**Hand-over after the visit to the packing-line builder**

They sell filling lines to paint and lubricant plants, whose people still stack pails by hand. They want a floor-mounted palletizing robot arm with its pail gripper, 300 a year.

**The job**
- Full 20-litre pails, 21 kg each, arrive three in a row at 320 mm pitch. Rim 294 mm across and 8 mm proud, its underside 60 mm below the lid's top; pail 366 mm high.
- Payload at the tool flange is 100 kg, gripper included. The flange follows ISO 9409-1-125-6-M10, as they own other grippers.
- Rows go down 1.1 to 2.1 m from the robot's centre, two layers high, on 150 mm pallets. Pails stay upright throughout.
- Pallets stand on both sides, so it must swing through at least 280°.
- Six rows a minute, two shifts a day, each row within 1 mm of its taught place.
- If power or air fails, nothing may drop.

**The site**
- Indoors, 5 to 40 °C, dusty: IP40.
- The feet must fit an 800 mm square floor plate; connections may overhang behind.
- Their truck lifts 1,000 kg.
- The control cabinet is a separate job. It supplies 400 V drives of up to 5.5 kW an axis; the plant has air at 6 bar.
- The wiring must be replaceable with the robot still bolted down.

**Money and works**
They will buy if arm and gripper cost us no more than about €16,000 to make. We are a heavy machine shop: there is no budget for costly moulds or dies, and two fitters with a crane do all the assembly.

# The design

**What the pails ask of the arm**

1. **Load cases.** Three full pails weigh 63 kg, which leaves 37 kg for the gripper. The pails' feet hang 687 mm under the flange, so the flange works at 837 mm for the bottom layer and 1,203 mm for the second, plus lift. The hardest point is the second layer at 2.1 m.

2. **Four axes, levelled by rods.** A six-axis arm would need a motor to hold the wrist level, and software to keep it so. A gantry would have to span pallets on both sides. I choose waist, lower arm, forearm and flange turn, with two parallelograms that keep the flange level in every position.

3. **Arm lengths.** The shoulder lies 260 mm out and 760 mm up, and the tool axis 260 mm beyond the wrist pivot, 225 mm above the flange. The hardest point then lies √(1,580² + 668²) = 1,715 mm from the shoulder. Arms of 945 and 1,025 mm, opened to 150°, span 1,903 mm.

**Keeping weight off the elbow**

4. **Forearm driven from the shoulder.** A motor and reducer at the elbow would add 71 kg: 71 × 9.81 × 0.945 = 660 N m. Weight and payload already ask an estimated 2,470 N m of the shoulder. An elbow drive would also pass on the forearm's moment, 1,005 N m from the payload alone, so the shoulder's continuous 3,300 would not be enough. Instead, both reducers sit on the shoulder axis. The left one turns the lower arm; the right one turns a 360 mm crank, whose rod pulls the forearm's tail.

5. **No counterweight or spring.** The shoulder drive holds 2,470 N m unaided, which saves cost and mass.

6. **The price of a crank.** With 28° between the arms the rod carries 8,000 / (0.36 × sin 28°) = 47 kN at peak torque. Its two pins therefore have bolted flanges, and the forearm's tail is solid, 57 × 116 mm at its neck.

7. **Levelling pivots off the arm lines.** The wrist's horn stands 350 mm forward and 218 mm up. Its lever to the upper rod is smallest with the forearm 15° up: 412 × sin 17° = 120 mm.

**One type of motor for three axes**

8. **Drives.** The cost aim settles this: waist, shoulder and crank each have the same type of 5.5 kW motor, 35 N m rated and 87 N m peak.
   - Shoulder and crank: 35 × 121 × 0.8 = 3,390 N m, rated 3,300; the reducers bear 3,700. Payload alone asks 1,005 N m of the crank.
   - Waist: 75/22 teeth × 35.5 also gives 121, limited to the reducer's 3,100 N m. Payload inertia at 2.1 m is 100 × 2.1² = 441 kg m². With the arm and the motor's rotor I allow 850, so the 7,500 N m peak gives about 9 rad/s².
   - Flange: 4.8 × 57 × 0.8 = 219 N m, rated 218. The outer pails give 2 × 21 × 0.32² = 4.3 kg m². With 10 allowed for pails, gripper and the motor's rotor, 218 N m gives about 22 rad/s².

9. **Hollow waist.** A harness outside the column would snag within a 320° sweep. The waist reducer is hollow, and a 68 mm bore leads the leads up its middle. The motor stands to one side and drives through a gear pair. A bearing above the pinion takes the tooth load off the motor shaft.

10. **Ends of travel.** Polyurethane buffers end the travel of waist, arm, crank and elbow. The waist's stop pin sees 7,500 / 0.253 = 30 kN and is meant to fold before its boss breaks.

**Castings without dies**

11. **Materials.** At 300 a year sand patterns pay and dies do not; welded boxes would need more hands. The base and motor adapters are cast iron. Turret, crank, elbow plate, drive rod and rear rod are ductile iron, for their concentrated loads. Lower arm, forearm, wrist housing and upper rod are aluminium A356, because the shoulder lifts them. Shapes carry 1.5° of draft and 3 mm of stock on machined faces.

12. **Other made pieces.** Pivot pins and stub shafts are 42CrMo4, turned, hardened and ground. Gears are hobbed from 16MnCr5. Flat covers and brackets are laser-cut sheet, and the gripper is mostly cut plate on slotted profile.

13. **Pivots without play.** Paired tapered roller bearings carry every passive pivot of the arm. Steel shims set their preload, so bores need no matched depths. Short stub shafts leave the elbow's middle open for the conduit; the wrist uses the same ones.

14. **Feet.** Both shoulder drives at peak tip the base with 16,000 N m. Over 0.5 m that is 32 kN, or 8 kN on each of the four M20 anchors on that side. Even in class 4.6 an M20 yields only at 59 kN, which leaves room for the arm's weight and inertia forces.

**Holding a pail by its rim**

15. **Hooks, not suction.** Suction pulls on the lid and fails with the air. Each pail gets four stainless hooks reaching 6 mm under its rim, almost below their pivots, so the weight hardly tries to open them. One 63 mm cylinder moves a grooved spool 15 mm and swings all four. At 6 bar it closes with 2,800 mm² × 0.6 = 1,680 N. A return spring and a check valve keep it shut without air.

**Cables and hoses**

- About 1.5 m of harness lies free between the base's clamp and the turret's, and takes the twist.
- A 34 mm conduit runs through lower arm and forearm with wrist power, encoder, valve and switch leads, and air.
- A spiral behind the flange lets it turn 360° either way.

**Bought parts**

Motors with brakes and absolute encoders, cycloidal reducers, bearings, seals, cylinders, valve, sockets, clamps, clevises, shims and fasteners.

**Assembly**

1. Base, floor plate, waist reducer and centre gear; then turret and cable sleeve.
2. Lower arm and crank go between the cheeks together. The shoulder reducers, adapters and motors follow from outside.
3. Forearm, stubs and shims; then the drive rod; then the waist motor, which would block the rod.
4. Wrist, built on the bench; then upper rod, elbow plate and rear rod.
5. Anchor the base. Feed the harness down the sleeve and out at the rear, wire it to the connector plate, and push both in.
6. Battery cover with the encoder board, hose bracket and gripper; grease; set zero with a 10 mm gauge pin, and the flange by its mark.

**Service**

- The connector plate carries the harness clamp on a bracket, so both come out with the robot anchored.
- Grease enters by nipples and leaves by plugs at each reducer.
- The encoders' back-up cell lasts about two years with the cabinet off.

**Check against the brief**

| Target | Verdict |
|---|---|
| 100 kg at the flange | Met for holding torque: 2,470 of 3,300 N m. Not met by three castings, which peak torque would tire; to be tested once they are stronger. Gripper within 37 kg by estimate; weigh it |
| Three pails, 320 mm pitch | Met: heads 320 mm apart, 26 mm between rims |
| 1.1 to 2.1 m, two layers | Met: the nearest row needs 654 mm from the shoulder, and the arms fold to 483; 2.4 m at most. At 2.1 m the second layer leaves about 335 mm of lift, less than a pail's height, so the far row must go down first, to which the buyer has yet to agree |
| Pails upright | Met, by the linkage |
| 280° swing | Met: 320°, of which a stronger waist stop may take 40° |
| Six rows a minute, two shifts | To be tested; a 120° swing takes about 1.1 s at peak torque. Life of reducers, bearings and harness still to be worked out |
| Within 1 mm | To be tested |
| Nothing drops | Brakes of 72 N m hold about 20 N m; hooks to be tested |
| ISO flange | Met: six M10 on 125 mm, rim 160, recess 80 |
| 800 mm floor plate | Met: feet 698 mm |
| 1,000 kg | Estimated 840 kg before three castings are thickened; heavy castings could bring 910. Weigh the first |
| IP40, 5 to 40 °C | To be tested |
| 400 V, 5.5 kW an axis; 6 bar | Air and rated power met: 35 N m at 1,500 rpm is 5.5 kW. Current not shown: main motors take 21 A, 50 A at peak, more than usual 5.5 kW drives give. The cabinet's maker must confirm both, or the main motors must be chosen anew |
| Wiring replaced in place | Met: the clamp comes out at the rear with the connector plate, and the harness then leaves up the sleeve |
| €16,000 | Not costed: price castings, reducers and motors before release. Served by one type of main motor, sand patterns and no counterbalance |
| Two fitters, 300 a year | Not shown: that is over one robot each working day. Reckon the hours, shimming included, before release |

**Trade-offs I accept, and what must change before release**

The model doesn't have the changes below yet: it still shows the three castings before thickening, and the waist's stop pin, boss, buffers and lug at their old sizes.

- Full joint speed needs 2,985 rpm, but the main motors give rated torque continuously only to 1,500; their heating over a ten-second cycle must be reckoned before release.
- The forearm's tail, the lower arm's fork and the root of the wrist's horn reach an estimated 46 to 50 MPa at rated torque, against a fatigue strength of about 60. Peak torque brings up to 50 × 8,000 / 3,300 = 121 MPa, and a crack could bring down arm and pails: before any pattern is ordered, thicken all three until that load too stays below 60 with a casting's usual margin, check that they still clear the rods and the elbow plate, and reckon the shoulder's 2,470 N m and the 840 kg anew. Test all three.
- The stop pin cannot absorb a crash at full speed and reach; the controller's limits must prevent one. Should they fail, the loaded arm would swing on among people, so before release pin, boss, waist buffers and the base's lug behind them must be sized anew to stop ½ × 1,110 × 2.58² = 3,700 J and the drive's push, within the 20° of swing to spare at each end. Here 1,110 kg m² is 850 × (2.4 / 2.1)², for full reach, and 2.58 rad/s is 2,985 rpm through 121. The shoulder's and elbow's buffers, with what they strike, need the same sum: peak torque alone puts 8,000 / 0.194 = 41 kN on one shoulder buffer.
- The controller must also keep the arms between 28° and 150° apart.
- Shimming costs fitters' time, and the two 250 mm hub pilots must be gauged on the machine.
- Several machined edges on base, turret, adapters, lower arm, crank and the forearm's tail need deburring by hand.

design.py (build123d, millimetres) builds the pieces and their assembly, and ends with product, the parts list, where each made piece names the folder of its shop programs. Its other words: bodies: what moves as one, the first standing still; joins: how the copies of a body hold; joints: a tree, each at 0 in the pose drawn; loops: pins that close a linkage; couples: gears, screws, belts and cables; cables: drawn only; order: each copy with the way it comes from, and how far; show: about six seconds of the product at work; stands: false if it is held, hung or bolted down; mounted: what a wall, door or bench holds; yearly: how many are made in a year; spec: the ratings, loads, sizes and flows of such a product; drives: what moves each axis; tools: tool points with their payload. Part 1 of 5:

FILE: design.py
"""Four-axis palletizing robot for 100 kg, with a gripper that carries three pails."""

import functools
import math

from build123d import *


# Axes. The waist is z, the arm reaches toward -y, and every level pivot lies along x.
SHOULDER_OUT, SHOULDER_UP = 260, 760
LOWER_ARM, FOREARM, CRANK = 945, 1025, 360
POST = (260, 140)  # rear levelling pivots from the shoulder and elbow axes, y and z
HORN = (-350, 218)  # front levelling pivots from the elbow and wrist axes, y and z
WRIST_OUT = 260
BASE_TURN, FOREARM_RISE, TOOL_TURN = -17, 1, 135

# Foundry
DRAFT = 1.5
STOCK = 3  # on faces that are machined
LEAD_IN = 0.8  # chamfer at the mouth of a seat
EDGE_BREAK = 0.5  # chamfer where a machined face meets the cast skin within reach of a hand
PILOT_PLAY = 0.04  # the pilot of a reducer or motor is so much under its bore, H7/h6
WIDE_PLAY = 0.12  # and so much in the milled bores over 280; the second shoulder reducer finds the line of the first in it, before its case is tightened
PRESS = 0.05  # a bearing's seat is so much under its outer ring
CLEARANCE = {3: 3.4, 4: 4.5, 5: 5.5, 6: 6.6, 8: 9, 10: 11, 12: 13.5, 16: 17.5, 20: 22}
SINK = {8: 14.5, 12: 20, 16: 25}  # counterbores for cap screws
FLANGE_SCREW_SINK, FLANGE_SCREW_THREAD = (14.5, 9), 21  # for the M8 screws of flanged pins
RUBBER_GRIP, LIP_GRIP = 0.25, 0.6  # a seal is so much over its bore, its lip so much under its shaft
DOWEL, DOWEL_SEAT, DOWEL_DEEP = (10, 20), 9.97, 12  # a dowel is pressed half way into one piece, and slides into a reamed hole in the other
DIAMOND_PIN = (9.9, 3, 8)  # the dowel of a reducer: across its lands, their width, across its ridges; its hole may lie 0.15 nearer to the pilot or further off
ZERO_HOLE = (10, 16)  # an axis is at zero when a gauge pin passes through the turret into this hole
PITCH = {3: 0.5, 4: 0.7, 5: 0.8, 6: 1, 8: 1.25, 10: 1.5, 12: 1.75, 16: 2, 20: 2.5}

# Each pair of tapered bearings is measured as fitted, and a pack of steel shims beside its spacer, 0.1 to 1.3 in steps of 0.05, gives it its preload: 0.05 in an eye, 0.1 (2 kN) across the wrist, 0.45 (3 kN) across the elbow
SHIM = 0.5  # the pack at the bearings' nominal widths
EYE_SHIM, HUB_SHIM, CUP_SHIM = (40, 46), (50, 57), (63, 80)  # those that touch a cone stay within its abutment, clear of the cage
PAST_NUT = 4  # two full turns of thread and the chamfer stand beyond a nut's friction ring

# Rod pivots: a pin fixed in one casting, two tapered roller bearings 32008 in the eye of the other. The spacer between their cones leaves room for the cages
EYE_R, EYE_W, EYE_GAP = 55, 69, 2
ROD_BEARING, ROD_SEAL_ROOM, CAGE_ROOM, ROD_NUT = (40, 68, 19), 7, 8, (58, 9)
EYE_CAP = (85, 8)
EYE_SHOULDER = ROD_SEAL_ROOM + ROD_BEARING[2]
EYE_BACK_SEAT = [(ROD_BEARING[1] - PRESS, EYE_SHOULDER), (61, EYE_SHOULDER + CAGE_ROOM + 1)]
EYE_FRONT_SEAT = [EYE_CAP, (ROD_BEARING[1] - PRESS, EYE_W - EYE_SHOULDER - CAGE_ROOM)]
PIN_PILOT, PIN_COLLAR, PIN_HEAD_SEAT = 14, 52, 43
PIN_SEAT, PIN_THREAD = [(ROD_BEARING[0], PIN_PILOT + 1)], (12, 25)
DRIVE_PIN_FLANGE, DRIVE_PIN_HOLES = (90, 16), (70, 6)  # the drive rod pulls with up to 47 kN, so its two pins have a sunk flange
POST_FACE, HORN_FACE, ROD_FACE, TAIL_FACE = 232, 140, 198, 98  # x of the faces that the pins stand on

# Elbow and wrist pivots: stub shafts with a wide foot sunk in the forearm, and tapered roller bearings 32010 face to face. Each cone stands on its stub's collar;
# its cup slides in the ear, and the screwed cover presses it home through shims and a spacer
STUB_BEARING, STUB_COLLAR, STUB_GAP, STUB_SEAL_T = (50, 80, 20), (62, 12), 3, 8
STUB_FOOT, STUB_RELIEF, STUB_HEAD_SEAT = (78, 10), (60, 1), 12  # the foot bears on its rim alone
STUB_SEAT, STUB_THREAD = [STUB_FOOT], 16  # the screw is tightened to 70 kN
STUB_CUP_AT, CUP_SHOULDER, HUB_NUT = STUB_COLLAR[1] + STUB_BEARING[2], 72, (70, 11)
ELBOW_HALF, NOSE_HALF = 85, 62  # machined half widths of the forearm
JOURNAL_FLANGE, JOURNAL_HOLES, JOURNAL_PILOT = (116, 16), (96, 8, 22.5), 9  # the elbow plate turns on a journal that is screwed into the right ear
JOURNAL_SEAT = [(JOURNAL_FLANGE[0] + 1, JOURNAL_FLANGE[1])]
COVER_D, COVER_T, COVER_HOLES, COVER_THREAD = 108, 8, (94, 4, 45), (5, 15)

# Base, in its own frame: the connector box points to +y, the battery box to -x
FOOT_HALF, FOOT_R, FOOT_T, FOOT_RELIEF, FOOT_PAD = 343, 75, 38, 10, 175
MIDDLE_PAD = (90, 6)  # half length, how far it stands proud
LOCATORS, LOCATOR = [(295, -295), (-295, 295)], (16, 20)  # blind reamed holes for the floor's locating pins
LIFT_AT, LIFT_THREAD, LIFT_SEAT = 250, 20, 44  # one in each corner for an eye bolt DIN 580 M20. The robot hangs in a four-leg sling with its arm folded back; the eyes come off once it is anchored
FLOOR_D, FLOOR_SEAT, FLOOR_HOLES = 610, 13, (590, 30)  # the plate that shuts the base from below; its screws lie so many degrees off each axis
ANCHOR, ANCHOR_SEAT, ANCHOR_SINK, ANCHOR_BOLT, ANCHOR_WASHER = (285, 210), 36, 42, 60, 3
BASE_TOP, BASE_WALL, BASE_NECK_R, BASE_SKIRT_R = 255, 15, 237, 290
REAR_BOX, SIDE_BOX, BOX_WALL = (140, 520, 190), (130, 372, 160), 22  # half width, reach, top
STOP_R, STOP_D, STOP_LONG = 253, 36, 42  # the pin is the weak link: it holds the drive's 30 kN, folds at 40 kN while its ductile boss stays whole, and is then replaced
STOP_SHANK, STOP_THREAD, STOP_BOSS_R = (26, 50), (8, 18), 30
STOP_LUG, STOP_ANGLE = (238, 290, 306), 13.5  # from y, to y, top; the faces of its buffers lie so far from +y
WAIST_BUFFER, WAIST_BUFFER_AT, WAIST_BUFFER_SCREWS = (42, 66, 20), (261, 270), (10, -20)  # its size; radius and height of its middle
DRAIN_Z, DRAIN_D, DRAIN_HOLE = 232, 10, 11  # the waist reducer's grease leaves through the front of the neck
HARNESS_Z, HARNESS_LOOP, HARNESS_BEND = 85, (165, 170), 85  # the slack loop: height, half width and depth, radius
HARNESS_CLAMP = (-30, 330)  # x and y of its clamp, which rides on a bracket of the connector plate and comes out with it
HARNESS_SCREWS = [(-50, 0), (50, 0)]
BASE_EARTH, EARTH_LUG, EARTH_THREAD = (-100, 46), (90, 36), 6  # a lug in the connector box: depth behind the mouth, size

# Waist drive
WAIST_RIM, WAIST_RIM_T, WAIST_PILOT, WAIST_HOLES = 460, 43, 390, (428, 24, 7.5)
TURRET_FOOT, WAIST_CARRIER, WAIST_SPIGOT = 313, 340, 4
WAIST_MOTOR_ANGLE, WAIST_MOTOR_Z, PLINTH_FACE = 125, 485, 236  # so far round, its seat leaves the mill's head room beside the left cheek
TURRET_HOLES, TURRET_SPOT, TURRET_DOWEL = (284, 13, WAIST_MOTOR_ANGLE + 36, 24), (26, 2), WAIST_MOTOR_ANGLE - 120  # circle, count, first angle, step: none under the pinion; their spot faces; angle of the dowel
MODULE, PINION_TEETH, GEAR_TEETH, BACKLASH = 3, 22, 75, 0.12
GEAR_DISTANCE = MODULE * (PINION_TEETH + GEAR_TEETH) / 2
GEAR_Z, GEAR_W, GEAR_BORE, GEAR_HOLES = 335, 28, 96, (116, 8)
GEAR_ROOM = (240, 369)  # diameter, ceiling
PINION_BEARING, PINION_BEARING_Z, PINION_FIT = (60, 95, 18), 390, 0.02  # a 6012 over the teeth takes their 2.5 kN; it is so much tight on the pinion, and so much free in the turret
PINION_BORE = (PINION_BEARING[1] + PINION_FIT, PINION_BEARING_Z - 2, PINION_BEARING_Z + PINION_BEARING[2] + 2)  # diameter, bottom, top; bored in one set-up with the motor's pilot
SLEEVE_D, SLEEVE_BORE, SLEEVE_LONG, SLEEVE_FLANGE, SLEEVE_HOLES = 76, 68, 216, (104, 8), (91, 4, 45)
SLEEVE_SEAT, SLEEVE_PAD = 387, 120  # the flange's seat is faced in one set-up with the bore and the reducer's pilot
SLEEVE_SEAL, SLEEVE_GROOVE = (72, 2, -8), (72.9, 2.65)  # O-ring: bore, cord, place; root and width of its groove

# Turret
CONDUIT_HOLDER, HOLDER_SCREWS, TURRET_EARTH = (-28, -85, 55), [(-28, 0), (28, 0)], (88, 20)  # x, y and height over the floor
HOLDER_FOOT, FLOOR_THREAD = 8, 9.5  # the threads in the floor are blind, because grease lies under it
LUG_END, LUG_THREAD = (262, 165, 364), (16, 28)  # for a lashing eye
RIM_BOSS, RIM_THREAD = (242, 0, 332), (8, 16)  # for a cable tie on the right of the rim
ZERO_EAR, ZERO_R = (264, 16, 338), 178  # radius, half width and top of the ear that passes over the base's lug; radius of the holes behind the shoulder axis
CHEEK_R, CHEEK_IN, CHEEK_OUT, CHEEK_PANEL = 205, 160, 230, 7
TURRET_R, TURRET_FLOOR = 229, 385
WINDOW_HALF, WINDOW_SILL = 118, 500
CHEEK_CABLE_HOLE = (-308, 468, 44)  # y, z, diameter
DATUM_FACE, DATUM_D = -232, 24  # four pads on the left cheek, two with a dowel hole, are cut with its reducer seat; the turret lies on them for the right one
DATUM_PADS = [(-129, 891), (-391, 891), (-380, 490), (-110, 400)]
BUFFER, BUFFER_R, BUFFER_X = (40, 52, 32), 194, 135  # width, height, thickness; radius of its middle from the shoulder axis, and its x
ARM_BUFFERS = [(-BUFFER_X, 27, 1), (-BUFFER_X, -111.5, -1)]  # x, angle of its face forward of upright, and the way it looks
CRANK_BUFFERS = [(BUFFER_X, 33, 1), (BUFFER_X, -136.5, -1)]
ARM_STEP_ANGLE, CRANK_STEP_ANGLE, REAR_STEP_ANGLE = 108, 121, -153  # of the steps that the buffers meet
STEP_IN, STEP_OUT = 171, 222  # their radii

# Shoulder drives
HUB_R, HUB_FACE, OUTPUT_FACE = 165, 152, 122  # each reducer reaches into the hub that it turns
CASE_PILOT, CASE_RIM, CASE_HOLES, CASE_SEAT, CASE_RIM_T, CASE_SPIGOT = 284, 325, (304, 16, 11.25), 190, 28, (260, 6)
OUTPUT_D, OUTPUT_HOLES, OUTPUT_THREAD = 250, (186, 12, 15), (16, 27)
ARM_THREAD, OUTPUT_DOWEL = (16, 37), [(OUTPUT_HOLES[0] / 2, 0)]  # the threads in aluminium are longer
CRANK_BEARING, CRANK_PRESS, LEG_PLAY = (120, 150, 16), 0.02, 0.05
LEG_R, LEG_FACE, CRANK_IN = 112, 76, 81
LEG_SEAT = [(CRANK_BEARING[1] + LEG_PLAY, CRANK_BEARING[2] + 3), (CRANK_BEARING[1] - 10, 50)]  # the outer ring floats in it, since each reducer fixes its own link
ADAPTER_T, ADAPTER_BOSS, ADAPTER_LONG, ADAPTER_ROOM = 14, (270, 34), 75, (236, 22)
CARRIER_BORE = 24  # grease goes in on a reducer's motor side, through its gears and this bore, and out by a plug in the link that it turns
ARM_DRAIN, ARM_DRAIN_FACE, CRANK_FLOOR = (0, -54), -57, 104  # the arm's plug sits in a boss between its legs; the crank's on an extension in its hollow spigot

# Servo motors: flange square, length with the brake, pilot, bolt circle, bolt, shaft, shaft length, key width, key height, cap diameter, cap length, thread in the shaft
MAIN_MOTOR = (180, 227, 114.3, 200, 12, 42, 113, 12, 3, 110, 38, 16)
MAIN_BRAKE = (124, 57)  # the round housing of its brake, behind the square body
WRIST_MOTOR = (130, 150, 110, 145, 8, 22, 55, 6, 2.5, 118, 44, 8)
MOTOR_FLANGE_T, ENCODER_FOOT, SHAFT_THREAD = 16, 8, 32

# Lower arm, from the shoulder axis: z, x0, x1, y0, y1, corner radius
ARM_ROWS = [(0, -112, 72, -104, 96, 18), (110, -110, 72, -138, 82, 20), (250, -109, 82, -141, 60, 22), (400, -110, 104, -139, 55, 22),
            (555, -113, 113, -136, 55, 22), (680, -130, 130, -122, 58, 20), (830, -131, 131, -88, 59, 18), (945, -131, 131, -58, 58, 16)]
ARM_ROOM = [(40, -48, 18, -70, 40, 22), (76, -50, 20, -74, 42, 22), (130, -92, 50, -112, 58, 22), (190, -96, 60, -121, 52, 22), (260, -95, 68, -127, 46, 16), (400, -95, 88, -126, 42, 16),
            (520, -95, 95, -122, 42, 16), (610, -88, 88, -98, 43, 22), (690, -62, 62, -84, 44, 38), (780, -60, 60, -84, 45, 40), (860, -60, 60, -84, 45, 40)]
PRONG_ROOM = [(580, 30, 90, -92, 36, 20), (655, 36, 108, -70, 34, 24), (705, 52, 110, -50, 30, 22), (755, 94, 112, -30, 28, 8)]  # it leaves a thick wall under the crotch, where the fork is twisted
HUB_HOLLOW = (140, 38)  # behind the reducer's face, diameter and depth
HUB_BOSS = 24  # bosses between the legs, over the lower ones of the reducer's screws and for the grease plug
EAR_R, EAR_OUT, FORK_CROTCH, SEAL_BOSS_D = 68, 172, 738, 112
SCOOP = ((-136, 572), (-8, 850))  # the slope between the ears, y and z
ELBOW_BUFFER, ELBOW_BUFFER_SCREWS, SCOOP_BUFFER_AT = (58, 40, 20), [(15, 0), (-15, 0)], 62  # its size, its screws, how far up the slope it sits
BACK_BUFFER_AT, BACK_BUFFER_LEAN = (76, 70, 720), 22  # the second, which the forearm's tail meets when the elbow opens
ARM_CLAMPS, ARM_CLAMP_FACES = [(-12, 280), (-12, 660)], (38, 63)  # x and z of the conduit's clamps; y of their pads inside and outside the back wall

# Forearm, from the elbow axis: y, x0, x1, z0, z1, corner radius
FOREARM_ROWS = [(-1025, -58, 58, -48, 49, 14), (-830, -61, 61, -42, 78, 16), (-570, -64, 64, -24, 110, 18), (-340, -67, 67, -16, 139, 20), (-260, -79, 79, -16, 151, 24), (-90, -81, 81, -16, 174, 30),
                (40, -81, 81, -16, 178, 32), (120, -64, 82, -16, 164, 32), (190, -16, 112, -20, 140, 28), (250, 44, 150, -27, 110, 22), (305, 103, 160, -42, 74, 14), (360, 106, 158, -40, 30, 12)]  # the tail is sized for the drive rod's 47 kN
FOREARM_ROOM = [(-940, -44, 44, -33, 50, 14), (-830, -45, 45, -31, 67, 12), (-570, -46, 46, -13, 99, 12), (-430, -47, 47, -8, 116, 12), (-330, -53, 53, -5, 129, 14), (-240, -67, 67, -5, 142, 16),
                (-130, -68, 68, -4, 157, 22), (-50, -45, 45, -4, 163, 22), (40, -44, 44, -4, 164, 22), (110, -40, 64, 4, 149, 24), (190, 12, 98, 0, 120, 20), (262, 84, 132, -8, 82, 12)]
ELBOW_ROOM = [(-140, -65, 65, 30, 153, 22), (-60, -67, 67, 70, 160, 22), (40, -66, 67, 72, 162, 22), (115, -45, 66, 50, 145, 24)]  # over the ears
NOSE_ROOM = (20, 36)  # half width, radius
FOREARM_EAR_R, FOREARM_EAR_IN, NOSE_R, TAIL_OUT = 88, 47, 56, 170
ELBOW_MOUTH = [(-FOREARM_EAR_IN, -96, 6), (FOREARM_EAR_IN, -96, 6), (FOREARM_EAR_IN, 100, 36), (-FOREARM_EAR_IN, 100, 36)]  # between the ears, x and y; well rounded where the tail's load passes
PANEL_FACE, PANEL = 59, [(-850, -20, 14), (-365, 4, 22), (-365, 112, 22), (-850, 52, 14)]  # the sunk panel on each flank, y and z
HATCH_AT, HATCH, HATCH_COVER, HATCH_SCREWS = (-522, 49), (60, 40, 16), (96, 54, 20), 39
HATCH_FACE, HATCH_RECESS = 55, (104, 62, 24)
CABLE_EXIT = (-790, 20, 44)  # on the left flank
FOREARM_CLAMP, CLAMP_HIGH, CLAMP_SCREWS = (-42, -650, 34), 45, [(0, 12), (0, -12)]  # the pad of the conduit's clamp in the left flank

# Crank, elbow plate and rods
CRANK_PARTING = 124
PLATE_HUB_R, PLATE_HUB, PLATE_WEB = 57, (176, 258), (212, 229, 246)
DRIVE_ROD_ROWS = [(0, 44, 86, -34, 34, 12), (110, 45, 85, -6, 56, 12), (280, 45, 85, 28, 88, 12), (472, 45, 85, 42, 102, 12), (665, 45, 85, 28, 88, 12), (835, 45, 85, -6, 56, 12), (945, 44, 86, -34, 34, 12)]
REAR_ROD_ROWS = [(0, 242, 288, -34, 34, 10), (110, 258, 289, 4, 62, 10), (280, 261, 291, 42, 96, 10), (472, 261, 291, 58, 112, 10), (665, 261, 291, 42, 96, 10), (835, 258, 289, 4, 62, 10), (945, 242, 288, -34, 34, 10)]
DRIVE_ROD_PARTING, REAR_ROD_PARTING = 65, 275
UPPER_ROD_WEB, UPPER_ROD_HALF, UPPER_ROD_POCKETS = (157, 175, 193), 26, 4

# Wrist, from its pivot
BELL_R, BELL_ROOM_R, BELL_BOTTOM, BELL_FLOOR = 112, 94, -85, -62
COLLAR_R, COLLAR_FACE = 96, -141
WRIST_EAR_R, WRIST_EAR_OUT, WRIST_CHEEK = 56, 126, (76, 86, 109)
HORN_ROOT = (0, 100)  # between these heights the bell's wall thickens inward to the full cheek, which carries the horn
WRIST_BRIDGE = [(-61, 3, 4), (-96, -12, 40), (-216, -12), (-216, -28), (-80, -28, 8), (-58, -62, 4), (-40, -54, 4), (-61, -22, 60)]  # a flanged web that ties the ears to each other and to the bell, y and z
BRACKET_FACE, BRACKET_SCREWS = -117, [(-260, -26), (-260, -62)]
WRIST_RIM, WRIST_RIM_T, WRIST_PILOT, WRIST_HOLES = 190, 20, (150, 12), (175, 16, 11.25)
WRIST_CARRIER, WRIST_OUTPUT, WRIST_OUTPUT_HOLES, WRIST_DOWEL = 130, 48, (58, 6, 0), [(0, -50)]  # diameter, depth under the collar
ZERO_BLOCK, ZERO_BLOCK_AT = (80, 97, 19, 15.88), -67.5  # radii, half angle, thickness; where it hangs on the reducer's rim

# Tool flange to ISO 9409-1-125-6-M10: rim 160 h8, recess 80 H7, six M10 and one pin hole 10 H7 on the circle of 125
FLANGE_D, FLANGE_T, FLANGE_SPIGOT, FLANGE_PILOT = 160, 36, 3, (80, 8)
TOOL_HOLES, TOOL_DOWELS = (125, 6, 0), (125, 1, 90)

# Sheet and plate, in the shop's gauges
THIN, SHEET, THICK_SHEET, THIN_PLATE, PLATE, THICK_PLATE = 1.9, 3.04, 4.76, 6.35, 9.53, 12.7
GASKET_T, GASKET_RING = 3, (10, 2)  # foam, squeezed down to a steel ring at each screw

# Hose bracket, in the wrist's frame: y and z
BRACKET_FOOT, BRACKET_HEAD, BRACKET_BACK, BRACKET_NOSE = (-362, -92), (-476, 229), -370, -566
BRACKET_W, BRACKET_BEND, BRACKET_MID = 70, 3, 38
REGULATOR_AT, GLAND_AT = (-532, 30.5), (-438, 36.5)  # y, hole
VALVE_AT, VALVE_SCREWS, BRACKET_WINDOW = 175, [(12, 14), (-12, 14)], (232, 292, 40)  # up the front flange

# Connector plate and battery board
SOCKETS, SOCKET_Z = (66, -14), 112
SOCKET_SIZES = [((90, 124), (65, 110), (71, 86)), ((44, 93), (32, 83), (35, 68))]  # bulkhead housings, sizes 32B and 10B: flange, screws, window
SHELF_Z, SHELF_W, SHELF_BEND, SHELF_LIP = 31, 124, 5, 36  # the harness bracket: its underside, width, inside radius, and the height of its flange
SHELF_SCREWS = [(u - HARNESS_CLAMP[0], SHELF_Z + 26) for u in (-45, 45)]
AIR_INLET, EARTH_STUD = (-70, 120), (-70, 70)
BOARD, BOARD_R, BOARD_HOLES, BOARD_Z, BOARD_T, STANDOFF = (130, 76), 3, (60, 33), 85, 1.6, 10
ENCODER_PLUGS, TRUNK_PLUG = [(-42 + 28 * k, 24) for k in range(4)], (30, -24)
CELL_AT, CELL_PEGS = (-19, -15), (15.9, 3.8)  # holder for a cell of size C; half the pitch of its pegs, and their holes

# Gripper, from the flange: x runs along the row of pails
PAILS, PAIL_PITCH = 3, 320
TOOL_PLATE, RISER, RISER_SCREW = (200, 240), (200, 31.75, 38.1), 70
RAIL, RAIL_AT = (740, 30, 60), 104  # slotted profile 30 x 60, slot 8
SLOT = (8.2, 2.2, 16.5, 9)  # mouth, lip, width, depth
CROSS_PLATE, CROSS_SCREW = (100, 240), 35
CYLINDER, CYLINDER_SCREW, STROKE = (77, 66, 63, 20), 30, 15  # square, height, bore, rod
CARRIER_HUB, CARRIER_ARM, CARRIER_REACH = 60, 42, 166
FINGERS, FINGER_PIVOT, CLEVIS = 4, 145, (20, 40, 10)  # clevis DIN 71752 G10x20: square, drop, slot
FINGER_NOSE = (55, 11.9)  # radius at which it runs in the spool, its own radius
SPOOL_D, SPOOL_CORE, SPOOL_GROOVE, SPOOL_LIP, SPOOL_NECK = 138, 76, 24, 12, 36
RAIL_PLATE, RAIL_PLATE_AT = (110, 58), -262
TOOL_CLAMP_AT, TOOL_CLAMP_LEADS, TOOL_CLAMP_OUT = 205, [(-31, 10), (-20, 10), (-11, 6)], 20  # on the inner face of the far rail: its screw, x and diameter of what it grips, how far from the rail
DISTRIBUTOR, DISTRIBUTOR_X, DISTRIBUTOR_SCREWS = (100, 26, 20), -110, [(42, 0), (-42, 0)]  # on the same face, clear of the tool plate's screws
PAIL_R, PAIL_HIGH, PAIL_BAND, PAIL_DROP = (126, 139, 147), 366, 60, 82  # foot, shoulder and rim radii; its lid lies PAIL_DROP under the finger pivots
RAIL_TOP = -PLATE - RISER[2]
RAIL_BOTTOM = RAIL_TOP - RAIL[2]
CARRIER_TOP = RAIL_BOTTOM - THICK_PLATE - CYLINDER[1]
PIVOT_Z = CARRIER_TOP - THICK_PLATE - CLEVIS[1]


# ---------------------------------------------------------------- modelling aids
def side(x, y=0, z=0, way=1):
    """A plane square to a level pivot, looking along +x or -x."""
    return Plane((x, y, z), x_dir=(0, 1, 0), z_dir=(way, 0, 0))


def level(z, x=0, y=0, way=1):
    """A level plane, looking up or down."""
    return Plane((x, y, z), x_dir=(1, 0, 0), z_dir=(0, 0, way))


def polar(radius, angle):
    return radius * math.cos(math.radians(angle)), radius * math.sin(math.radians(angle))


def ring(pcd, count, first=0, step=None):
    """Points on a bolt circle."""
    return [polar(pcd / 2, first + k * (step or 360 / count)) for k in range(count)]


def corners(u, v):
    return [(u, v), (-u, v), (-u, -v), (u, -v)]


def oblong(u0, u1, v0, v1, r=0):
    return [(u0, v0, r), (u1, v0, r), (u1, v1, r), (u0, v1, r)]


def outline(points):
    """A face through corners (u, v) or (u, v, radius)."""
    spots, bends = [Vector(p[0], p[1]) for p in points], []
    for k, at in enumerate(spots):
        r = points[k][2] if len(points[k]) > 2 else 0
        back, on = (spots[k - 1] - at).normalized(), (spots[(k + 1) % len(spots)] - at).normalized()
        half = math.radians(back.get_angle(on)) / 2
        bends.append((at + back * (r / math.tan(half)), at + (back + on).normalized() * (r / math.sin(half) - r), at + on * (r / math.tan(half))) if r else (at,))
    return joined(bends)


def rounded_rectangle(w, h, r, u=0, v=0):
    return outline(oblong(u - w / 2, u + w / 2, v - h / 2, v + h / 2, r))


def belt(circles):
    """The face inside a belt laid anticlockwise round circles (u, v, radius); a negative radius lies outside it."""
    ways = []
    for a, b in zip(circles, circles[1:] + circles[:1]):
        du, dv = b[0] - a[0], b[1] - a[1]
        ways.append(math.degrees(math.atan2(dv, du) - math.asin((b[2] - a[2]) / math.hypot(du, dv))) - 90)
    bends = []
    for k, (u, v, r) in enumerate(circles):
        sweep = (ways[k] - ways[k - 1]) % 360 - 360 * (r < 0)
        bends.append([Vector(u, v) + Vector(*polar(r, ways[k - 1] + sweep * f)) for f in (0, 0.5, 1)])
    return joined(bends)


def joined(bends):
    edges = []
    for bend, following in zip(bends, bends[1:] + bends[:1]):
        if len(bend) == 3:
            edges.append(Edge.make_three_point_arc(*bend))
        if (bend[-1] - following[0]).length > 1e-4:
            edges.append(Edge.make_line(bend[-1], following[0]))
    face = Face(Wire(edges))
    return face if face.normal_at().Z > 0 else -face


def prism(face, plane, lo, hi):
    with BuildPart() as body:
        extrude(plane.offset(lo) * face, amount=hi - lo, dir=plane.z_dir)
    return body.part


def mound(face, plane, lo, hi, edge, draft=DRAFT):
    """A drafted pad that rises from lo to hi along the plane's normal, with a rounded top edge."""
    foot = plane.offset(lo) * face
    with BuildPart() as body:
        extrude(foot if hi > lo else -foot, amount=abs(hi - lo), taper=draft)
        if edge:
            fillet(body.faces().sort_by(Axis(plane.origin, plane.z_dir))[-1 if hi > lo else 0].edges(), edge)
    return body.part


def slab(face, lo, parting, hi, edge, plane=Plane.YZ):
    """A cast plate, drafted both ways from its parting."""
    with BuildPart() as body:
        add([mound(face, plane, parting, far, edge) for far in (lo, hi)])
    return body.part


def turned(profile, plane=Plane.XY, arc=360):
    """A body of revolution about the plane's normal, from corners (radius, height) or (radius, height, rounding)."""
    with BuildPart() as body:
        revolve(plane * (Plane.XZ * outline(profile)), Axis(plane.origin, plane.z_dir), arc)
    return body.part


def drum(r, lo, parting, hi, edge, plane):
    """A cast boss, drafted both ways from its parting."""
    lean = math.tan(math.radians(DRAFT))
    return turned([(0, lo), (r - (parting - lo) * lean, lo, edge), (r, parting), (r - (hi - parting) * lean, hi, edge), (0, hi)], plane)


def rod(d, lo, hi, plane=Plane.XY):
    return Solid.make_cylinder(d / 2, hi - lo, plane.offset(lo))


def tube(bore, d, lo, hi):
    return turned([(bore / 2, lo), (d / 2, lo), (d / 2, hi), (bore / 2, hi)])


def seat(steps, plane, lead=LEAD_IN, above=STOCK + 6):
    """The room of a stepped bore (diameter, depth) behind a face, with its lead-in."""
    r = steps[0][0] / 2
    profile = [(0, above), (r + lead, above), *([(r + lead, 0), (r, -lead)] if lead else []), (r, -steps[0][1])]
    for (_, start), (d, depth) in zip(steps, steps[1:]):
        profile += [(d / 2, -start), (d / 2, -depth)]
    return turned([*profile, (0, -steps[-1][1])], plane)


def drilled(points, d, depth, plane, above=0):
    """The rooms of equal holes behind a face."""
    return [rod(d, -depth, above, Plane(plane.from_local_coords(p), plane.x_dir, plane.z_dir)) for p in points]


def tapped(points, m, depth, plane, above=0):
    """The rooms of blind threads; the tap drill goes three pitches deeper and ends in its point."""
    core, deep = (m - PITCH[m]) / 2, depth + 3 * PITCH[m]
    one = turned([(0, above), (m / 2, above), (m / 2, -depth), (core, -depth), (core, -deep), (0, -deep - 0.6 * core)])
    return [(plane.location * Pos(*p)) * one for p in points]


def eased(rows, count):
    """Rows at even steps, on curves that pass through the given ones and never overshoot them."""
    steps = [b[0] - a[0] for a, b in zip(rows, rows[1:])]
    rates = [[(v - u) / h for u, v in zip(a, b)] for a, b, h in zip(rows, rows[1:], steps)]
    slopes = [rates[0], *([2 * p * q / (p + q) if p * q > 0 else 0 for p, q in zip(a, b)] for a, b in zip(rates, rates[1:])), rates[-1]]
    out = []
    for i in range(count):
        s = rows[0][0] + i * sum(steps) / (count - 1)
        k = max(j for j in range(len(steps)) if rows[j][0] <= s + 1e-9)
        t, h = (s - rows[k][0]) / steps[k], steps[k]
        out.append([(1 + 2 * t) * (1 - t) ** 2 * a + t * (1 - t) ** 2 * h * p + t * t * (3 - 2 * t) * b + t * t * (t - 1) * h * q for a, b, p, q in zip(rows[k], rows[k + 1], slopes[k], slopes[k + 1])])
    return out


def trunk(rows, along, pull=None, parting=0, count=18):
    """A smooth link along "y" or "z" through rows (station, x0, x1, v0, v1, corner radius); v is the third axis. It is drafted from the parting along pull, "x" or "v"."""
    lean, sections = math.tan(math.radians(DRAFT)), []
    for s, x0, x1, v0, v1, r in eased(rows, count):
        if pull == "x":
            ridge = (x0 + x1) / 2 if parting is None else parting
            a, b = (ridge - x0) * lean, (x1 - ridge) * lean
            points = [(x0, v0 + a, r), (ridge, v0), (x1, v0 + b, r), (x1, v1 - b, r), (ridge, v1), (x0, v1 - a, r)]
        elif pull == "v":
            a, b = (parting - v0) * lean, (v1 - parting) * lean
            points = [(x0 + a, v0, r), (x1 - a, v0, r), (x1, parting), (x1 - b, v1, r), (x0 + b, v1, r), (x0, parting)]
        else:
            points = oblong(x0, x1, v0, v1, r)
        sections.append((Plane.XY.offset(s) if along == "z" else Plane.XZ.offset(-s)) * outline(points))
    with BuildPart() as body:
        loft(sections)
    return body.part


def blended(first, second, radius, mode=Mode.ADD, where=lambda middle: True):
    """Two bodies united, or one cut from the other, with a casting's radius along the seam."""
    skins = [Compound(list(ShapeList(s if isinstance(s, list) else [s]).faces())) for s in (first, second)]
    with BuildPart() as body:
        add(first)
        add(second, mode=mode)
        seam = [e for e in body.edges(Select.NEW) if where(at := e.position_at(0.37)) and all(skin.distance_to(at) < 0.01 for skin in skins)]
        fillet(seam, radius)
    return body.part


def cut(*rooms):
    """Takes rooms, or lists of them, out of the piece that is being built."""
    for room in rooms:
        add(room, mode=Mode.SUBTRACT)


def dimple(plane, d, depth):
    """A cast hollow in a thick boss."""
    return turned([(0, STOCK + 1), (d / 2 + 0.6, STOCK + 1), (d / 2 - depth / 12, -depth, 3), (0, -depth)], plane)


def faced(plane, d):
    """The stock that comes off a round face."""
    return rod(d, 0, STOCK + 1, plane)


def drum_rim(plane, r, parting):
    """The rim of a cast boss on a level pivot, at the diameter that its draft leaves on that face."""
    return plane, 2 * (r - abs(plane.origin.X - parting) * LEAN), 360


def broken(rims):
    """What the chamfer mill takes off faced rims (plane, diameter, arc from the plane's x)."""
    return [turned([(d / 2 - EDGE_BREAK - 1, 1), (d / 2 + 1, -EDGE_BREAK - 1), (d / 2 + 1, 1)], plane, arc) for plane, d, arc in rims]


# ---------------------------------------------------------------- castings: the outer body as it leaves the sand, the room inside, the machined piece
LEAN = math.tan(math.radians(DRAFT))
BASE_MOUTH = BASE_SKIRT_R - BASE_WALL + 3
ANCHORS, LIFT_EYES = corners(*ANCHOR) + corners(*ANCHOR[::-1]), corners(LIFT_AT, LIFT_AT)
REAR_FACE = Plane((0, REAR_BOX[1], 0), x_dir=(-1, 0, 0), z_dir=(0, 1, 0))
SIDE_FACE = Plane((-SIDE_BOX[1], 0, 0), x_dir=(0, -1, 0), z_dir=(-1, 0, 0))
WAIST_MOTOR_SEAT = Plane((*polar(GEAR_DISTANCE, WAIST_MOTOR_ANGLE), WAIST_MOTOR_Z), x_dir=(*polar(1, WAIST_MOTOR_ANGLE), 0), z_dir=(0, 0, 1))
GREASE_AT = [polar(95, -60), polar(95, 50)]  # inlet and vent over the waist gears
DRAIN_FACE = Plane((0, -WAIST_PILOT / 2, DRAIN_Z), x_dir=(1, 0, 0), z_dir=(0, -1, 0))
FLOOR_PLATE_SCREWS = [polar(FLOOR_HOLES[0] / 2, 90 * k + way * FLOOR_HOLES[1]) for k in range(4) for way in (1, -1)]
EARTH_FACE = REAR_FACE.offset(-EARTH_LUG[0])
SCOOP_FACE = Plane((0, *SCOOP[0]), x_dir=(1, 0, 0), z_dir=(0, SCOOP[0][1] - SCOOP[1][1], SCOOP[1][0] - SCOOP[0][0]))
SCOOP_BUFFER_FACE = SCOOP_FACE.shift_origin(SCOOP_FACE.from_local_coords((0, SCOOP_BUFFER_AT)))
BACK_FACE = Plane(BACK_BUFFER_AT, x_dir=(-1, 0, 0), z_dir=(0, *polar(1, BACK_BUFFER_LEAN)))
STOP_FOOT = REAR_BOX[2] - 10
NECK_RIM = (level(BASE_TOP).rotated((0, 0, 110)), 2 * BASE_NECK_R + 0.4, 320)  # all round but beside the lug


def box_screws(box):
    """Places of the screws round the mouth of a box on the base."""
    half, _, top = box
    return [(way * (half - 13), z) for way in (1, -1) for z in (FOOT_RELIEF + 22, top - 22)] + [(0, FOOT_RELIEF + 9), (0, top - 9)]


def box_corners(half, top, r=0):
    narrow = half - (top - FOOT_RELIEF) * LEAN
    return [(-half, FOOT_RELIEF, r), (half, FOOT_RELIEF, r), (narrow, top, 16), (-narrow, top, 16)]


def box_section(half, top, r=0):
    return outline(box_corners(half, top, r))


def box_mouth(half, top):
    return oblong(BOX_WALL - half, half - BOX_WALL, FOOT_RELIEF + 18, top - 18, 16)


def motor_holes(motor):
    return ring(motor[3], 4, 45)


def stop_face(way):
    """The drafted flank of the base's lug on which a waist buffer sits; the plane's y points up."""
    (r, z), out, facing = WAIST_BUFFER_AT, Vector(*polar(1, 90 - way * STOP_ANGLE)), Vector(*polar(way, -way * STOP_ANGLE))
    return Plane(out * r - facing * WAIST_BUFFER[2] + Vector(0, 0, z), x_dir=out * way, z_dir=facing + Vector(0, 0, LEAN))


def stop_screws():
    u, v = WAIST_BUFFER_SCREWS
    return [(u, v), (-u, v)]


def stop_lug():
    """The wedge between the two flanks, at its foot."""
    flank = stop_face(1)
    half = lambda y: flank.origin.X - (flank.z_dir.Y * (y - flank.origin.Y) + flank.z_dir.Z * (STOP_FOOT - flank.origin.Z)) / flank.z_dir.X
    near, far, _ = STOP_LUG
    return outline([(-half(near), near, 6), (half(near), near, 6), (half(far), far, 6), (-half(far), far, 6)])


@functools.cache
def base_body():
    reach, (middle, proud) = FOOT_HALF - FOOT_PAD, MIDDLE_PAD
    with BuildPart() as foot:
        add(slab(outline(oblong(-FOOT_HALF, FOOT_HALF, -FOOT_HALF, FOOT_HALF, FOOT_R)), -STOCK, FOOT_RELIEF, FOOT_T, 0, Plane.XY))
        fillet(foot.faces().sort_by(Axis.Z)[-1].edges(), 6)
        cut(*(prism(outline([(-reach - 8, -10), (reach + 8, -10), (reach, FOOT_RELIEF, 6), (-reach, FOOT_RELIEF, 6)]), plane, -400, 400) for plane in (Plane.XZ, Plane.YZ)))
        pad = slab(outline(oblong(FLOOR_D / 2 - 20, FOOT_HALF + proud, -middle, middle, 6)), -STOCK, FOOT_RELIEF, FOOT_T - 7, 0, Plane.XY)
        add([Rot(0, 0, 90 * k) * pad for k in range(4)])
    cone = turned([(0, 20), (BASE_SKIRT_R + 26, 20), (BASE_SKIRT_R + 26, FOOT_T - 4), (BASE_SKIRT_R, FOOT_T + 1, 26), (BASE_NECK_R + 2, BASE_TOP - 30, 60), (BASE_NECK_R, BASE_TOP + STOCK), (0, BASE_TOP + STOCK)])
    with BuildPart() as base:
        add([foot.part, cone])
        for (half, far, top), plane in ((REAR_BOX, REAR_FACE), (SIDE_BOX, SIDE_FACE)):
            add(prism(box_section(half, top), plane, -far, 0))
        add(mound(stop_lug(), Plane.XY, STOP_FOOT, STOP_LUG[2], 3))
        add(mound(outline(oblong(-32, 32, STOP_LUG[0] - 16, STOP_LUG[0] + 12)), Plane.XY, STOP_FOOT, BASE_TOP - 1, 0))
    return base.part


@functools.cache
def base_room():
    bore = WAIST_PILOT / 2 - STOCK
    with BuildPart() as room:
        add(turned([(0, -5), (FLOOR_D / 2 + 4, -5), (FLOOR_D / 2 + 4, FOOT_RELIEF), (BASE_MOUTH, FOOT_RELIEF), (BASE_MOUTH, FOOT_T - 12, 20), (BASE_NECK_R - BASE_WALL + 6, BASE_TOP - 50, 12), (bore, BASE_TOP - 42, 4), (bore, BASE_TOP + 8), (0, BASE_TOP + 8)]))
        for (half, far, top), plane in ((REAR_BOX, REAR_FACE), (SIDE_BOX, SIDE_FACE)):
            add(prism(outline(box_mouth(half, top)), plane, -far, 5))
        cut(prism(rounded_rectangle(EARTH_LUG[1] + 8, EARTH_LUG[1] + 8, 10, BASE_EARTH[0] - 4, BASE_EARTH[1] - 4), EARTH_FACE, -EARTH_LUG[1], 0))
    return room.part


def make_base():
    with BuildPart() as base:
        add(base_body())
        cut(base_room(), faced(level(0, way=-1), 1000), faced(level(BASE_TOP), 2 * BASE_NECK_R + 1))
        cut(seat([(WAIST_PILOT, 48)], level(BASE_TOP)), tapped(ring(*WAIST_HOLES), 12, 30, level(BASE_TOP)))
        cut(drilled(ANCHORS, ANCHOR_SINK, 0, level(ANCHOR_SEAT), 10), drilled(ANCHORS, CLEARANCE[20], 50, level(ANCHOR_SEAT)))
        cut(drilled(LIFT_EYES, LIFT_SEAT, 0, level(ANCHOR_SEAT), 10), drilled(LIFT_EYES, LIFT_THREAD, ANCHOR_SEAT, level(ANCHOR_SEAT)))
        cut(tapped(box_screws(REAR_BOX), 6, 14, REAR_FACE), tapped(box_screws(SIDE_BOX), 6, 14, SIDE_FACE), tapped([BASE_EARTH], 6, FLOOR_THREAD, EARTH_FACE))
        cut(rod(FLOOR_D + 2, 0, FLOOR_SEAT), tapped(FLOOR_PLATE_SCREWS, 6, 12, level(FLOOR_SEAT, way=-1)), drilled(LOCATORS, *LOCATOR, level(LOCATOR[1])), rod(DRAIN_HOLE, -2, 60, DRAIN_FACE))
        cut(*(tapped(stop_screws(), 6, 17, stop_face(way)) for way in (1, -1)), drilled([(0, ZERO_EAR[0])], *ZERO_HOLE, level(STOP_LUG[2])), broken([NECK_RIM]))
        chamfer([edge for foot in base.faces().group_by(Axis.Z)[0] for edge in foot.outer_wire().edges()], EDGE_BREAK)
    return base.part


@functools.cache
def turret_body():
    y, z = -SHOULDER_OUT, SHOULDER_UP
    flank = belt([(y, z, CHEEK_R), (-355, 505, 78), (-200, 400, 58), (-20, 372, 30), (-25, 462, -58)])
    disc = turned([(0, TURRET_FOOT - STOCK), (TURRET_R, TURRET_FOOT - STOCK), (TURRET_R, 350, 10), (170, TURRET_FLOOR, 20), (0, TURRET_FLOOR)])
    panel = outline([(-392, 470, 40), (-240, 398, 30), (-125, 398, 20), (-125, 590, 14), (-260, 556, 220), (-400, 612, 14)])
    with BuildPart() as turret:
        add(blended(slab(flank, -CHEEK_OUT, 0, CHEEK_OUT, 22), disc, 12))
        cut([mound(panel, Plane.YZ, way * (CHEEK_OUT + 1), way * (CHEEK_OUT - CHEEK_PANEL), 5, 25) for way in (1, -1)])
        add(mound(outline([(40, 336, 10), (200, 336, 24), (200, 396, 24), (40, 376, 10)]), Plane.YZ, 120, LUG_END[0], 10))  # lashing lug
        add(prism(belt([(0, -STOP_R, STOP_BOSS_R), (0, -190, STOP_BOSS_R + 12)]), Plane.XY, TURRET_FOOT - STOCK, 390))  # boss of the stop pin
        add(prism(belt([(0, ZERO_EAR[0], ZERO_EAR[1]), (0, 200, ZERO_EAR[1] + 8)]), Plane.XY, TURRET_FOOT - STOCK, ZERO_EAR[2]))
        add(mound(rounded_rectangle(36, 32, 8, *RIM_BOSS[1:]), Plane.YZ, TURRET_R - 8, RIM_BOSS[0], 2))
    return turret.part


def step_line(angle):
    """Two points, y and z, on the radius from the shoulder axis at that angle forward of upright."""
    return [(-SHOULDER_OUT + u, SHOULDER_UP + v) for u, v in (polar(r, 90 + angle) for r in (STEP_IN, 300))]


def radial(angle, way, points):
    """A face, y and z from the shoulder axis, through corners that are measured along the radius at that angle and from it; way 1 is forward."""
    return Rot(0, 0, 90 + angle) * outline([(u, way * v, *r) for u, v, *r in points])

@functools.cache
def turret_casting():
    y, z = -SHOULDER_OUT, SHOULDER_UP
    with BuildPart() as between:
        for angle, lo, hi in ((ARM_STEP_ANGLE, -CHEEK_IN, 0), (CRANK_STEP_ANGLE, 0, CHEEK_IN)):
            inner, outer = step_line(angle)
            add(prism(outline([(-10, TURRET_FLOOR), (330, TURRET_FLOOR + 1), (330, 1020), (outer[0], 1020), outer, inner, (-400, 560, 60), (-396, 458, 50), (-232, TURRET_FLOOR, 80)]), Plane.YZ, lo, hi))
    window = prism(outline([(-WINDOW_HALF, WINDOW_SILL, 62), (WINDOW_HALF, WINDOW_SILL, 62), (WINDOW_HALF, 800), (-WINDOW_HALF, 800)]), Plane.XZ, 340, 530)
    pocket = outline([(-376, 474, 24), (-225, 408, 40), (-112, 408, 24), (-112, 604, 14), (-260, 548, 200), (-376, 592, 14)])
    post = outline([(y + 20, z + 192), (y + 20, z - 100), (y + 170, z - 170), (y + 185, z + 20, 160), (y + POST[0] + 30, z + POST[1] - 22, 16), (y + POST[0] + 10, z + POST[1] + 44, 16)])
    with BuildPart() as turret:
        add(blended(turret_body() - between.part, window, 12, Mode.SUBTRACT, lambda p: p.Y < -425 and math.hypot(p.Y - y, p.Z - z) > CHEEK_R - 6))
        cut([mound(pocket, Plane.YZ, way * (CHEEK_IN - 5), way * (CHEEK_OUT - 22), 10) for way in (1, -1)])
        add(blended(slab(post, CHEEK_IN + 2, CHEEK_IN + 14, CHEEK_OUT - 9, 8), drum(EYE_R, CHEEK_IN - 2, CHEEK_IN + 14, POST_FACE + STOCK, 4, side(0, y + POST[0], z + POST[1])), 3))
        add(rod(30, EYE_R - 12, CHEEK_R - (CHEEK_IN + 10) * LEAN - POST[1], level(z + POST[1], CHEEK_IN + 26, y + POST[0])))  # third foot, for machining upside down
        add([turned([(0, -20), (DATUM_D / 2 + 0.6, -20), (DATUM_D / 2, STOCK), (0, STOCK)], side(DATUM_FACE, *at, -1)) for at in DATUM_PADS])
        cut(dimple(side(CHEEK_IN - 2, y + POST[0], z + POST[1], -1), 70, 16))
        plinth = prism(outline(oblong(-90, 90, -90, 90, 24)), WAIST_MOTOR_SEAT, TURRET_FOOT - STOCK - WAIST_MOTOR_Z, STOCK)  # of the waist motor, notched for the two nearest screws
        add(plinth - drilled(ring(*TURRET_HOLES)[::TURRET_HOLES[1] - 1], TURRET_SPOT[0] + 6, 10, level(TURRET_FLOOR), 100))
        add(turned([(0, TURRET_FLOOR - 1), (SLEEVE_PAD / 2 + 1, TURRET_FLOOR - 1), (SLEEVE_PAD / 2, SLEEVE_SEAT + STOCK), (0, SLEEVE_SEAT + STOCK)]))
        nose, ledge = [(STEP_IN + 4, 0), (STEP_OUT, 0, 3), (STEP_OUT, 18, 12), (190, 66)], [(STEP_IN, 0, 3), (STEP_OUT, 0, 3), (STEP_OUT, 40, 12), (STEP_IN, 40, 8)]
        for way, angle in ((-1, ARM_STEP_ANGLE), (1, CRANK_STEP_ANGLE)):
            add(prism(radial(angle, 1, nose), side(0, y, z), *sorted((way * WINDOW_HALF, way * CHEEK_IN))))
            add(prism(radial(REAR_STEP_ANGLE, -1, ledge), side(0, y, z), *sorted((way * WINDOW_HALF, way * (CHEEK_OUT - 20)))))
    return turret.part


@functools.cache
def turret_rooms():
    """The cored shoulder bores, the room for the waist gears, and a channel that lightens the floor, which stops short of the stop pin and of the pinion's room."""
    bores = [seat([(CASE_RIM + 3 - 2 * STOCK, CHEEK_OUT - CASE_SEAT - STOCK), (CASE_PILOT - 2 * STOCK, CHEEK_OUT - CHEEK_IN + 2)], side(way * CHEEK_OUT, -SHOULDER_OUT, SHOULDER_UP, way), 0) for way in (1, -1)]
    core, pilot, bore, (low, high) = SLEEVE_D / 2 - STOCK, round(MAIN_MOTOR[2] / 2) - STOCK, PINION_BEARING[1] / 2, PINION_BORE[1:]
    with BuildPart() as gears:
        add(turned([(0, TURRET_FOOT - 9), (GEAR_ROOM[0] / 2, TURRET_FOOT - 9), (GEAR_ROOM[0] / 2, GEAR_ROOM[1], 4), (0, GEAR_ROOM[1])]))
        add(turned([(0, TURRET_FOOT), (core, TURRET_FOOT), (core, SLEEVE_SEAT - STOCK - 1), (core + 2 * STOCK + 2, SLEEVE_SEAT + STOCK + 1), (0, SLEEVE_SEAT + STOCK + 1)]))  # its flare leads the sleeve's O-ring in
        add(turned([(0, GEAR_Z - 8), (bore + 3, GEAR_Z - 8, 4), (bore + 3, low), (bore - STOCK, low), (bore - STOCK, high - STOCK), (pilot, high + pilot - bore), (pilot, WAIST_MOTOR_Z + 8), (0, WAIST_MOTOR_Z + 8)],
                   WAIST_MOTOR_SEAT.offset(-WAIST_MOTOR_Z)))  # its flare leads the pinion's bearing in
    with BuildPart() as channel:
        add(turned([(176, TURRET_FOOT - 9), (216, TURRET_FOOT - 9), (213, 342, 8), (179, 358, 8)]))
        cut([prism(Rot(0, 0, angle) * outline(oblong(150, 240, -half, half)), Plane.XY, 300, 400) for angle, half in ((-90, 44), (WAIST_MOTOR_ANGLE, 56))])
    return [*bores, gears.part, *channel.part.solids()]


HOLDER_THREADS = [(CONDUIT_HOLDER[0] + u, CONDUIT_HOLDER[1] + v) for u, v in HOLDER_SCREWS]
WAIST_DOWEL = [polar(TURRET_HOLES[0] / 2, TURRET_DOWEL)]


def make_turret():
    y, z = -SHOULDER_OUT, SHOULDER_UP
    post, under, floor = side(POST_FACE, y + POST[0], z + POST[1]), level(TURRET_FOOT, way=-1), level(TURRET_FLOOR)
    with BuildPart() as turret:
        add(turret_casting())
        cut(*turret_rooms(), faced(under, 620), seat([(WAIST_CARRIER, WAIST_SPIGOT)], under), rod(SLEEVE_D, TURRET_FOOT, SLEEVE_SEAT + 1), faced(level(SLEEVE_SEAT), SLEEVE_FLANGE[0] + 4))
        for way in (1, -1):
            cut(seat([(CASE_RIM + 3, CHEEK_OUT - CASE_SEAT)], side(way * CHEEK_OUT, y, z, way), 0), seat([(CASE_PILOT, CASE_SEAT - CHEEK_IN + 1)], side(way * CASE_SEAT, y, z, way)))
            cut(drilled(ring(*CASE_HOLES), 12, CASE_SEAT - CHEEK_IN + 1, side(way * CASE_SEAT, y, z, way)), rod(CHEEK_CABLE_HOLE[2], -30, 5, side(way * CHEEK_OUT, *CHEEK_CABLE_HOLE[:2], way)))
            cut(drilled([(ZERO_R, 0)], ZERO_HOLE[0], CHEEK_OUT - CHEEK_IN + 1, side(way * CHEEK_OUT, y, z, way), 1))
        cut(*pin_rooms(post), [faced(side(DATUM_FACE, *at, -1), DATUM_D + 2) for at in DATUM_PADS], drilled(DATUM_PADS[::2], DOWEL[0], 0, side(DATUM_FACE), DOWEL_DEEP))
        cut(faced(WAIST_MOTOR_SEAT, PLINTH_FACE), seat([(MAIN_MOTOR[2], 8)], WAIST_MOTOR_SEAT), rod(*PINION_BORE, WAIST_MOTOR_SEAT.offset(-WAIST_MOTOR_Z)), tapped(motor_holes(MAIN_MOTOR), 12, 24, WAIST_MOTOR_SEAT))
        cut(drilled(ring(*TURRET_HOLES), CLEARANCE[16], 80, floor, 2), drilled(GREASE_AT, 8, 17, floor, 2), tapped(HOLDER_THREADS, 5, FLOOR_THREAD, floor), tapped([TURRET_EARTH], 6, FLOOR_THREAD, floor))
        cut(drilled(ring(*TURRET_HOLES), *TURRET_SPOT, floor, 2), tapped(ring(*SLEEVE_HOLES), 5, FLOOR_THREAD, level(SLEEVE_SEAT)), drilled(WAIST_DOWEL, DOWEL_SEAT, 0, level(TURRET_FOOT + WAIST_SPIGOT), DOWEL[1] / 2))
        cut(seat([STOP_SHANK], level(TURRET_FOOT, 0, -STOP_R, -1)), tapped([(0, STOP_R)], *STOP_THREAD, under.offset(-STOP_SHANK[1])), rod(ZERO_HOLE[0], TURRET_FOOT, ZERO_EAR[2], level(0, 0, ZERO_EAR[0])))
        cut(tapped([(0, 0)], *LUG_THREAD, side(*LUG_END)), tapped([(0, 0)], *RIM_THREAD, side(*RIM_BOSS)))
    return turret.part


def buffer_face(buffer):
    """Where a shoulder buffer bears on its lug; the plane's x lies along the shoulder axis."""
    x, angle, way = buffer
    out, facing = Vector(0, *polar(1, 90 + angle)), Vector(0, *polar(way, 180 + angle))
    return Plane(Vector(x, 0, 0) + out * BUFFER_R - facing * BUFFER[2], x_dir=(1, 0, 0), z_dir=facing)


def output_room(hub):
    """The cast recess for a reducer's carrier, with stock all round."""
    r, floor = OUTPUT_D / 2 - STOCK, OUTPUT_FACE + STOCK - HUB_FACE
    return turned([(0, STOCK + 1), (r + 0.4, STOCK + 1), (r - 0.5, floor, 2), (0, floor)], hub)


def lug(buffer):
    """The outline, y and z, of the lug behind a shoulder buffer."""
    top, back = BUFFER_R + BUFFER[1] / 2 + 4, -BUFFER[2]
    return radial(*buffer[1:], [(130, back), (top, back, 4), (top - 4, back - 26, 14), (96, back - 92)])


@functools.cache
def lower_arm_body():
    ear_in = ELBOW_HALF + STUB_GAP
    ears = turned([(0, -EAR_OUT - STOCK), (EAR_R - 3, -EAR_OUT - STOCK, 6), (EAR_R, -120, 100), (EAR_R, 120, 100), (EAR_R - 3, EAR_OUT + STOCK, 6), (0, EAR_OUT + STOCK)], side(0, 0, LOWER_ARM))
    fork = outline([(-ear_in, FORK_CROTCH, 80), (ear_in, FORK_CROTCH, 80), (ear_in, 1100), (-ear_in, 1100)])
    scoop = mound(outline(oblong(-100, 100, -120, 420, 30)), SCOOP_FACE, 130, 0, 22, 4) - rod(SEAL_BOSS_D, -EAR_OUT, EAR_OUT, side(0, 0, LOWER_ARM))  # it spares the seats of the seals
    arches = [(-175, -92, 62, 140), (-92, -66, 34, 76), (0, -63, 31, 73), (175, -69, 37, 79)]  # between the legs: y, x0, x1, top
    with BuildPart() as arm:
        add(blended(trunk(ARM_ROWS, "z", "v", 0, 22), ears, 28))
        add(turned([(0, -HUB_FACE - STOCK), (HUB_R - 3, -HUB_FACE - STOCK, 3), (HUB_R + 1, -76, 18), (0, -56)], side(0)))
        add(turned([(0, 20), (LEG_R, 20), (LEG_R, LEG_FACE + STOCK, 6), (0, LEG_FACE + STOCK)], side(0)))
        add([prism(lug(buffer), Plane.YZ, -HUB_FACE + 1, -100) for buffer in ARM_BUFFERS])
        add(mound(rounded_rectangle(ELBOW_BUFFER[0] + 36, ELBOW_BUFFER[1] + 36, 22), BACK_FACE, -28, 0, 3, 30))
        add([mound(rounded_rectangle(24, 48, 11, x, z), Plane.XZ, -52, -ARM_CLAMP_FACES[1], 2, 10) for x, z in ARM_CLAMPS])
        cut(output_room(side(-HUB_FACE, way=-1)), dimple(side(-OUTPUT_FACE, way=-1), *HUB_HOLLOW))
        cut([mound(fork, Plane.XZ, 0, far, 0, -DRAFT) for far in (200, -200)], scoop)
        loft([Plane.XZ.offset(-y) * outline([(x0, -200), (x1, -200), (x1, z, 40), (x0, z, 40)]) for y, x0, x1, z in arches], ruled=True, mode=Mode.SUBTRACT)
        add([turned([(0, -20), (HUB_BOSS / 2 + 1, -20), (HUB_BOSS / 2, 0, 3), (0, 0)], side(ARM_DRAIN_FACE, y, z)) for y, z in [*ring(*OUTPUT_HOLES), ARM_DRAIN] if z < 0])
    return arm.part
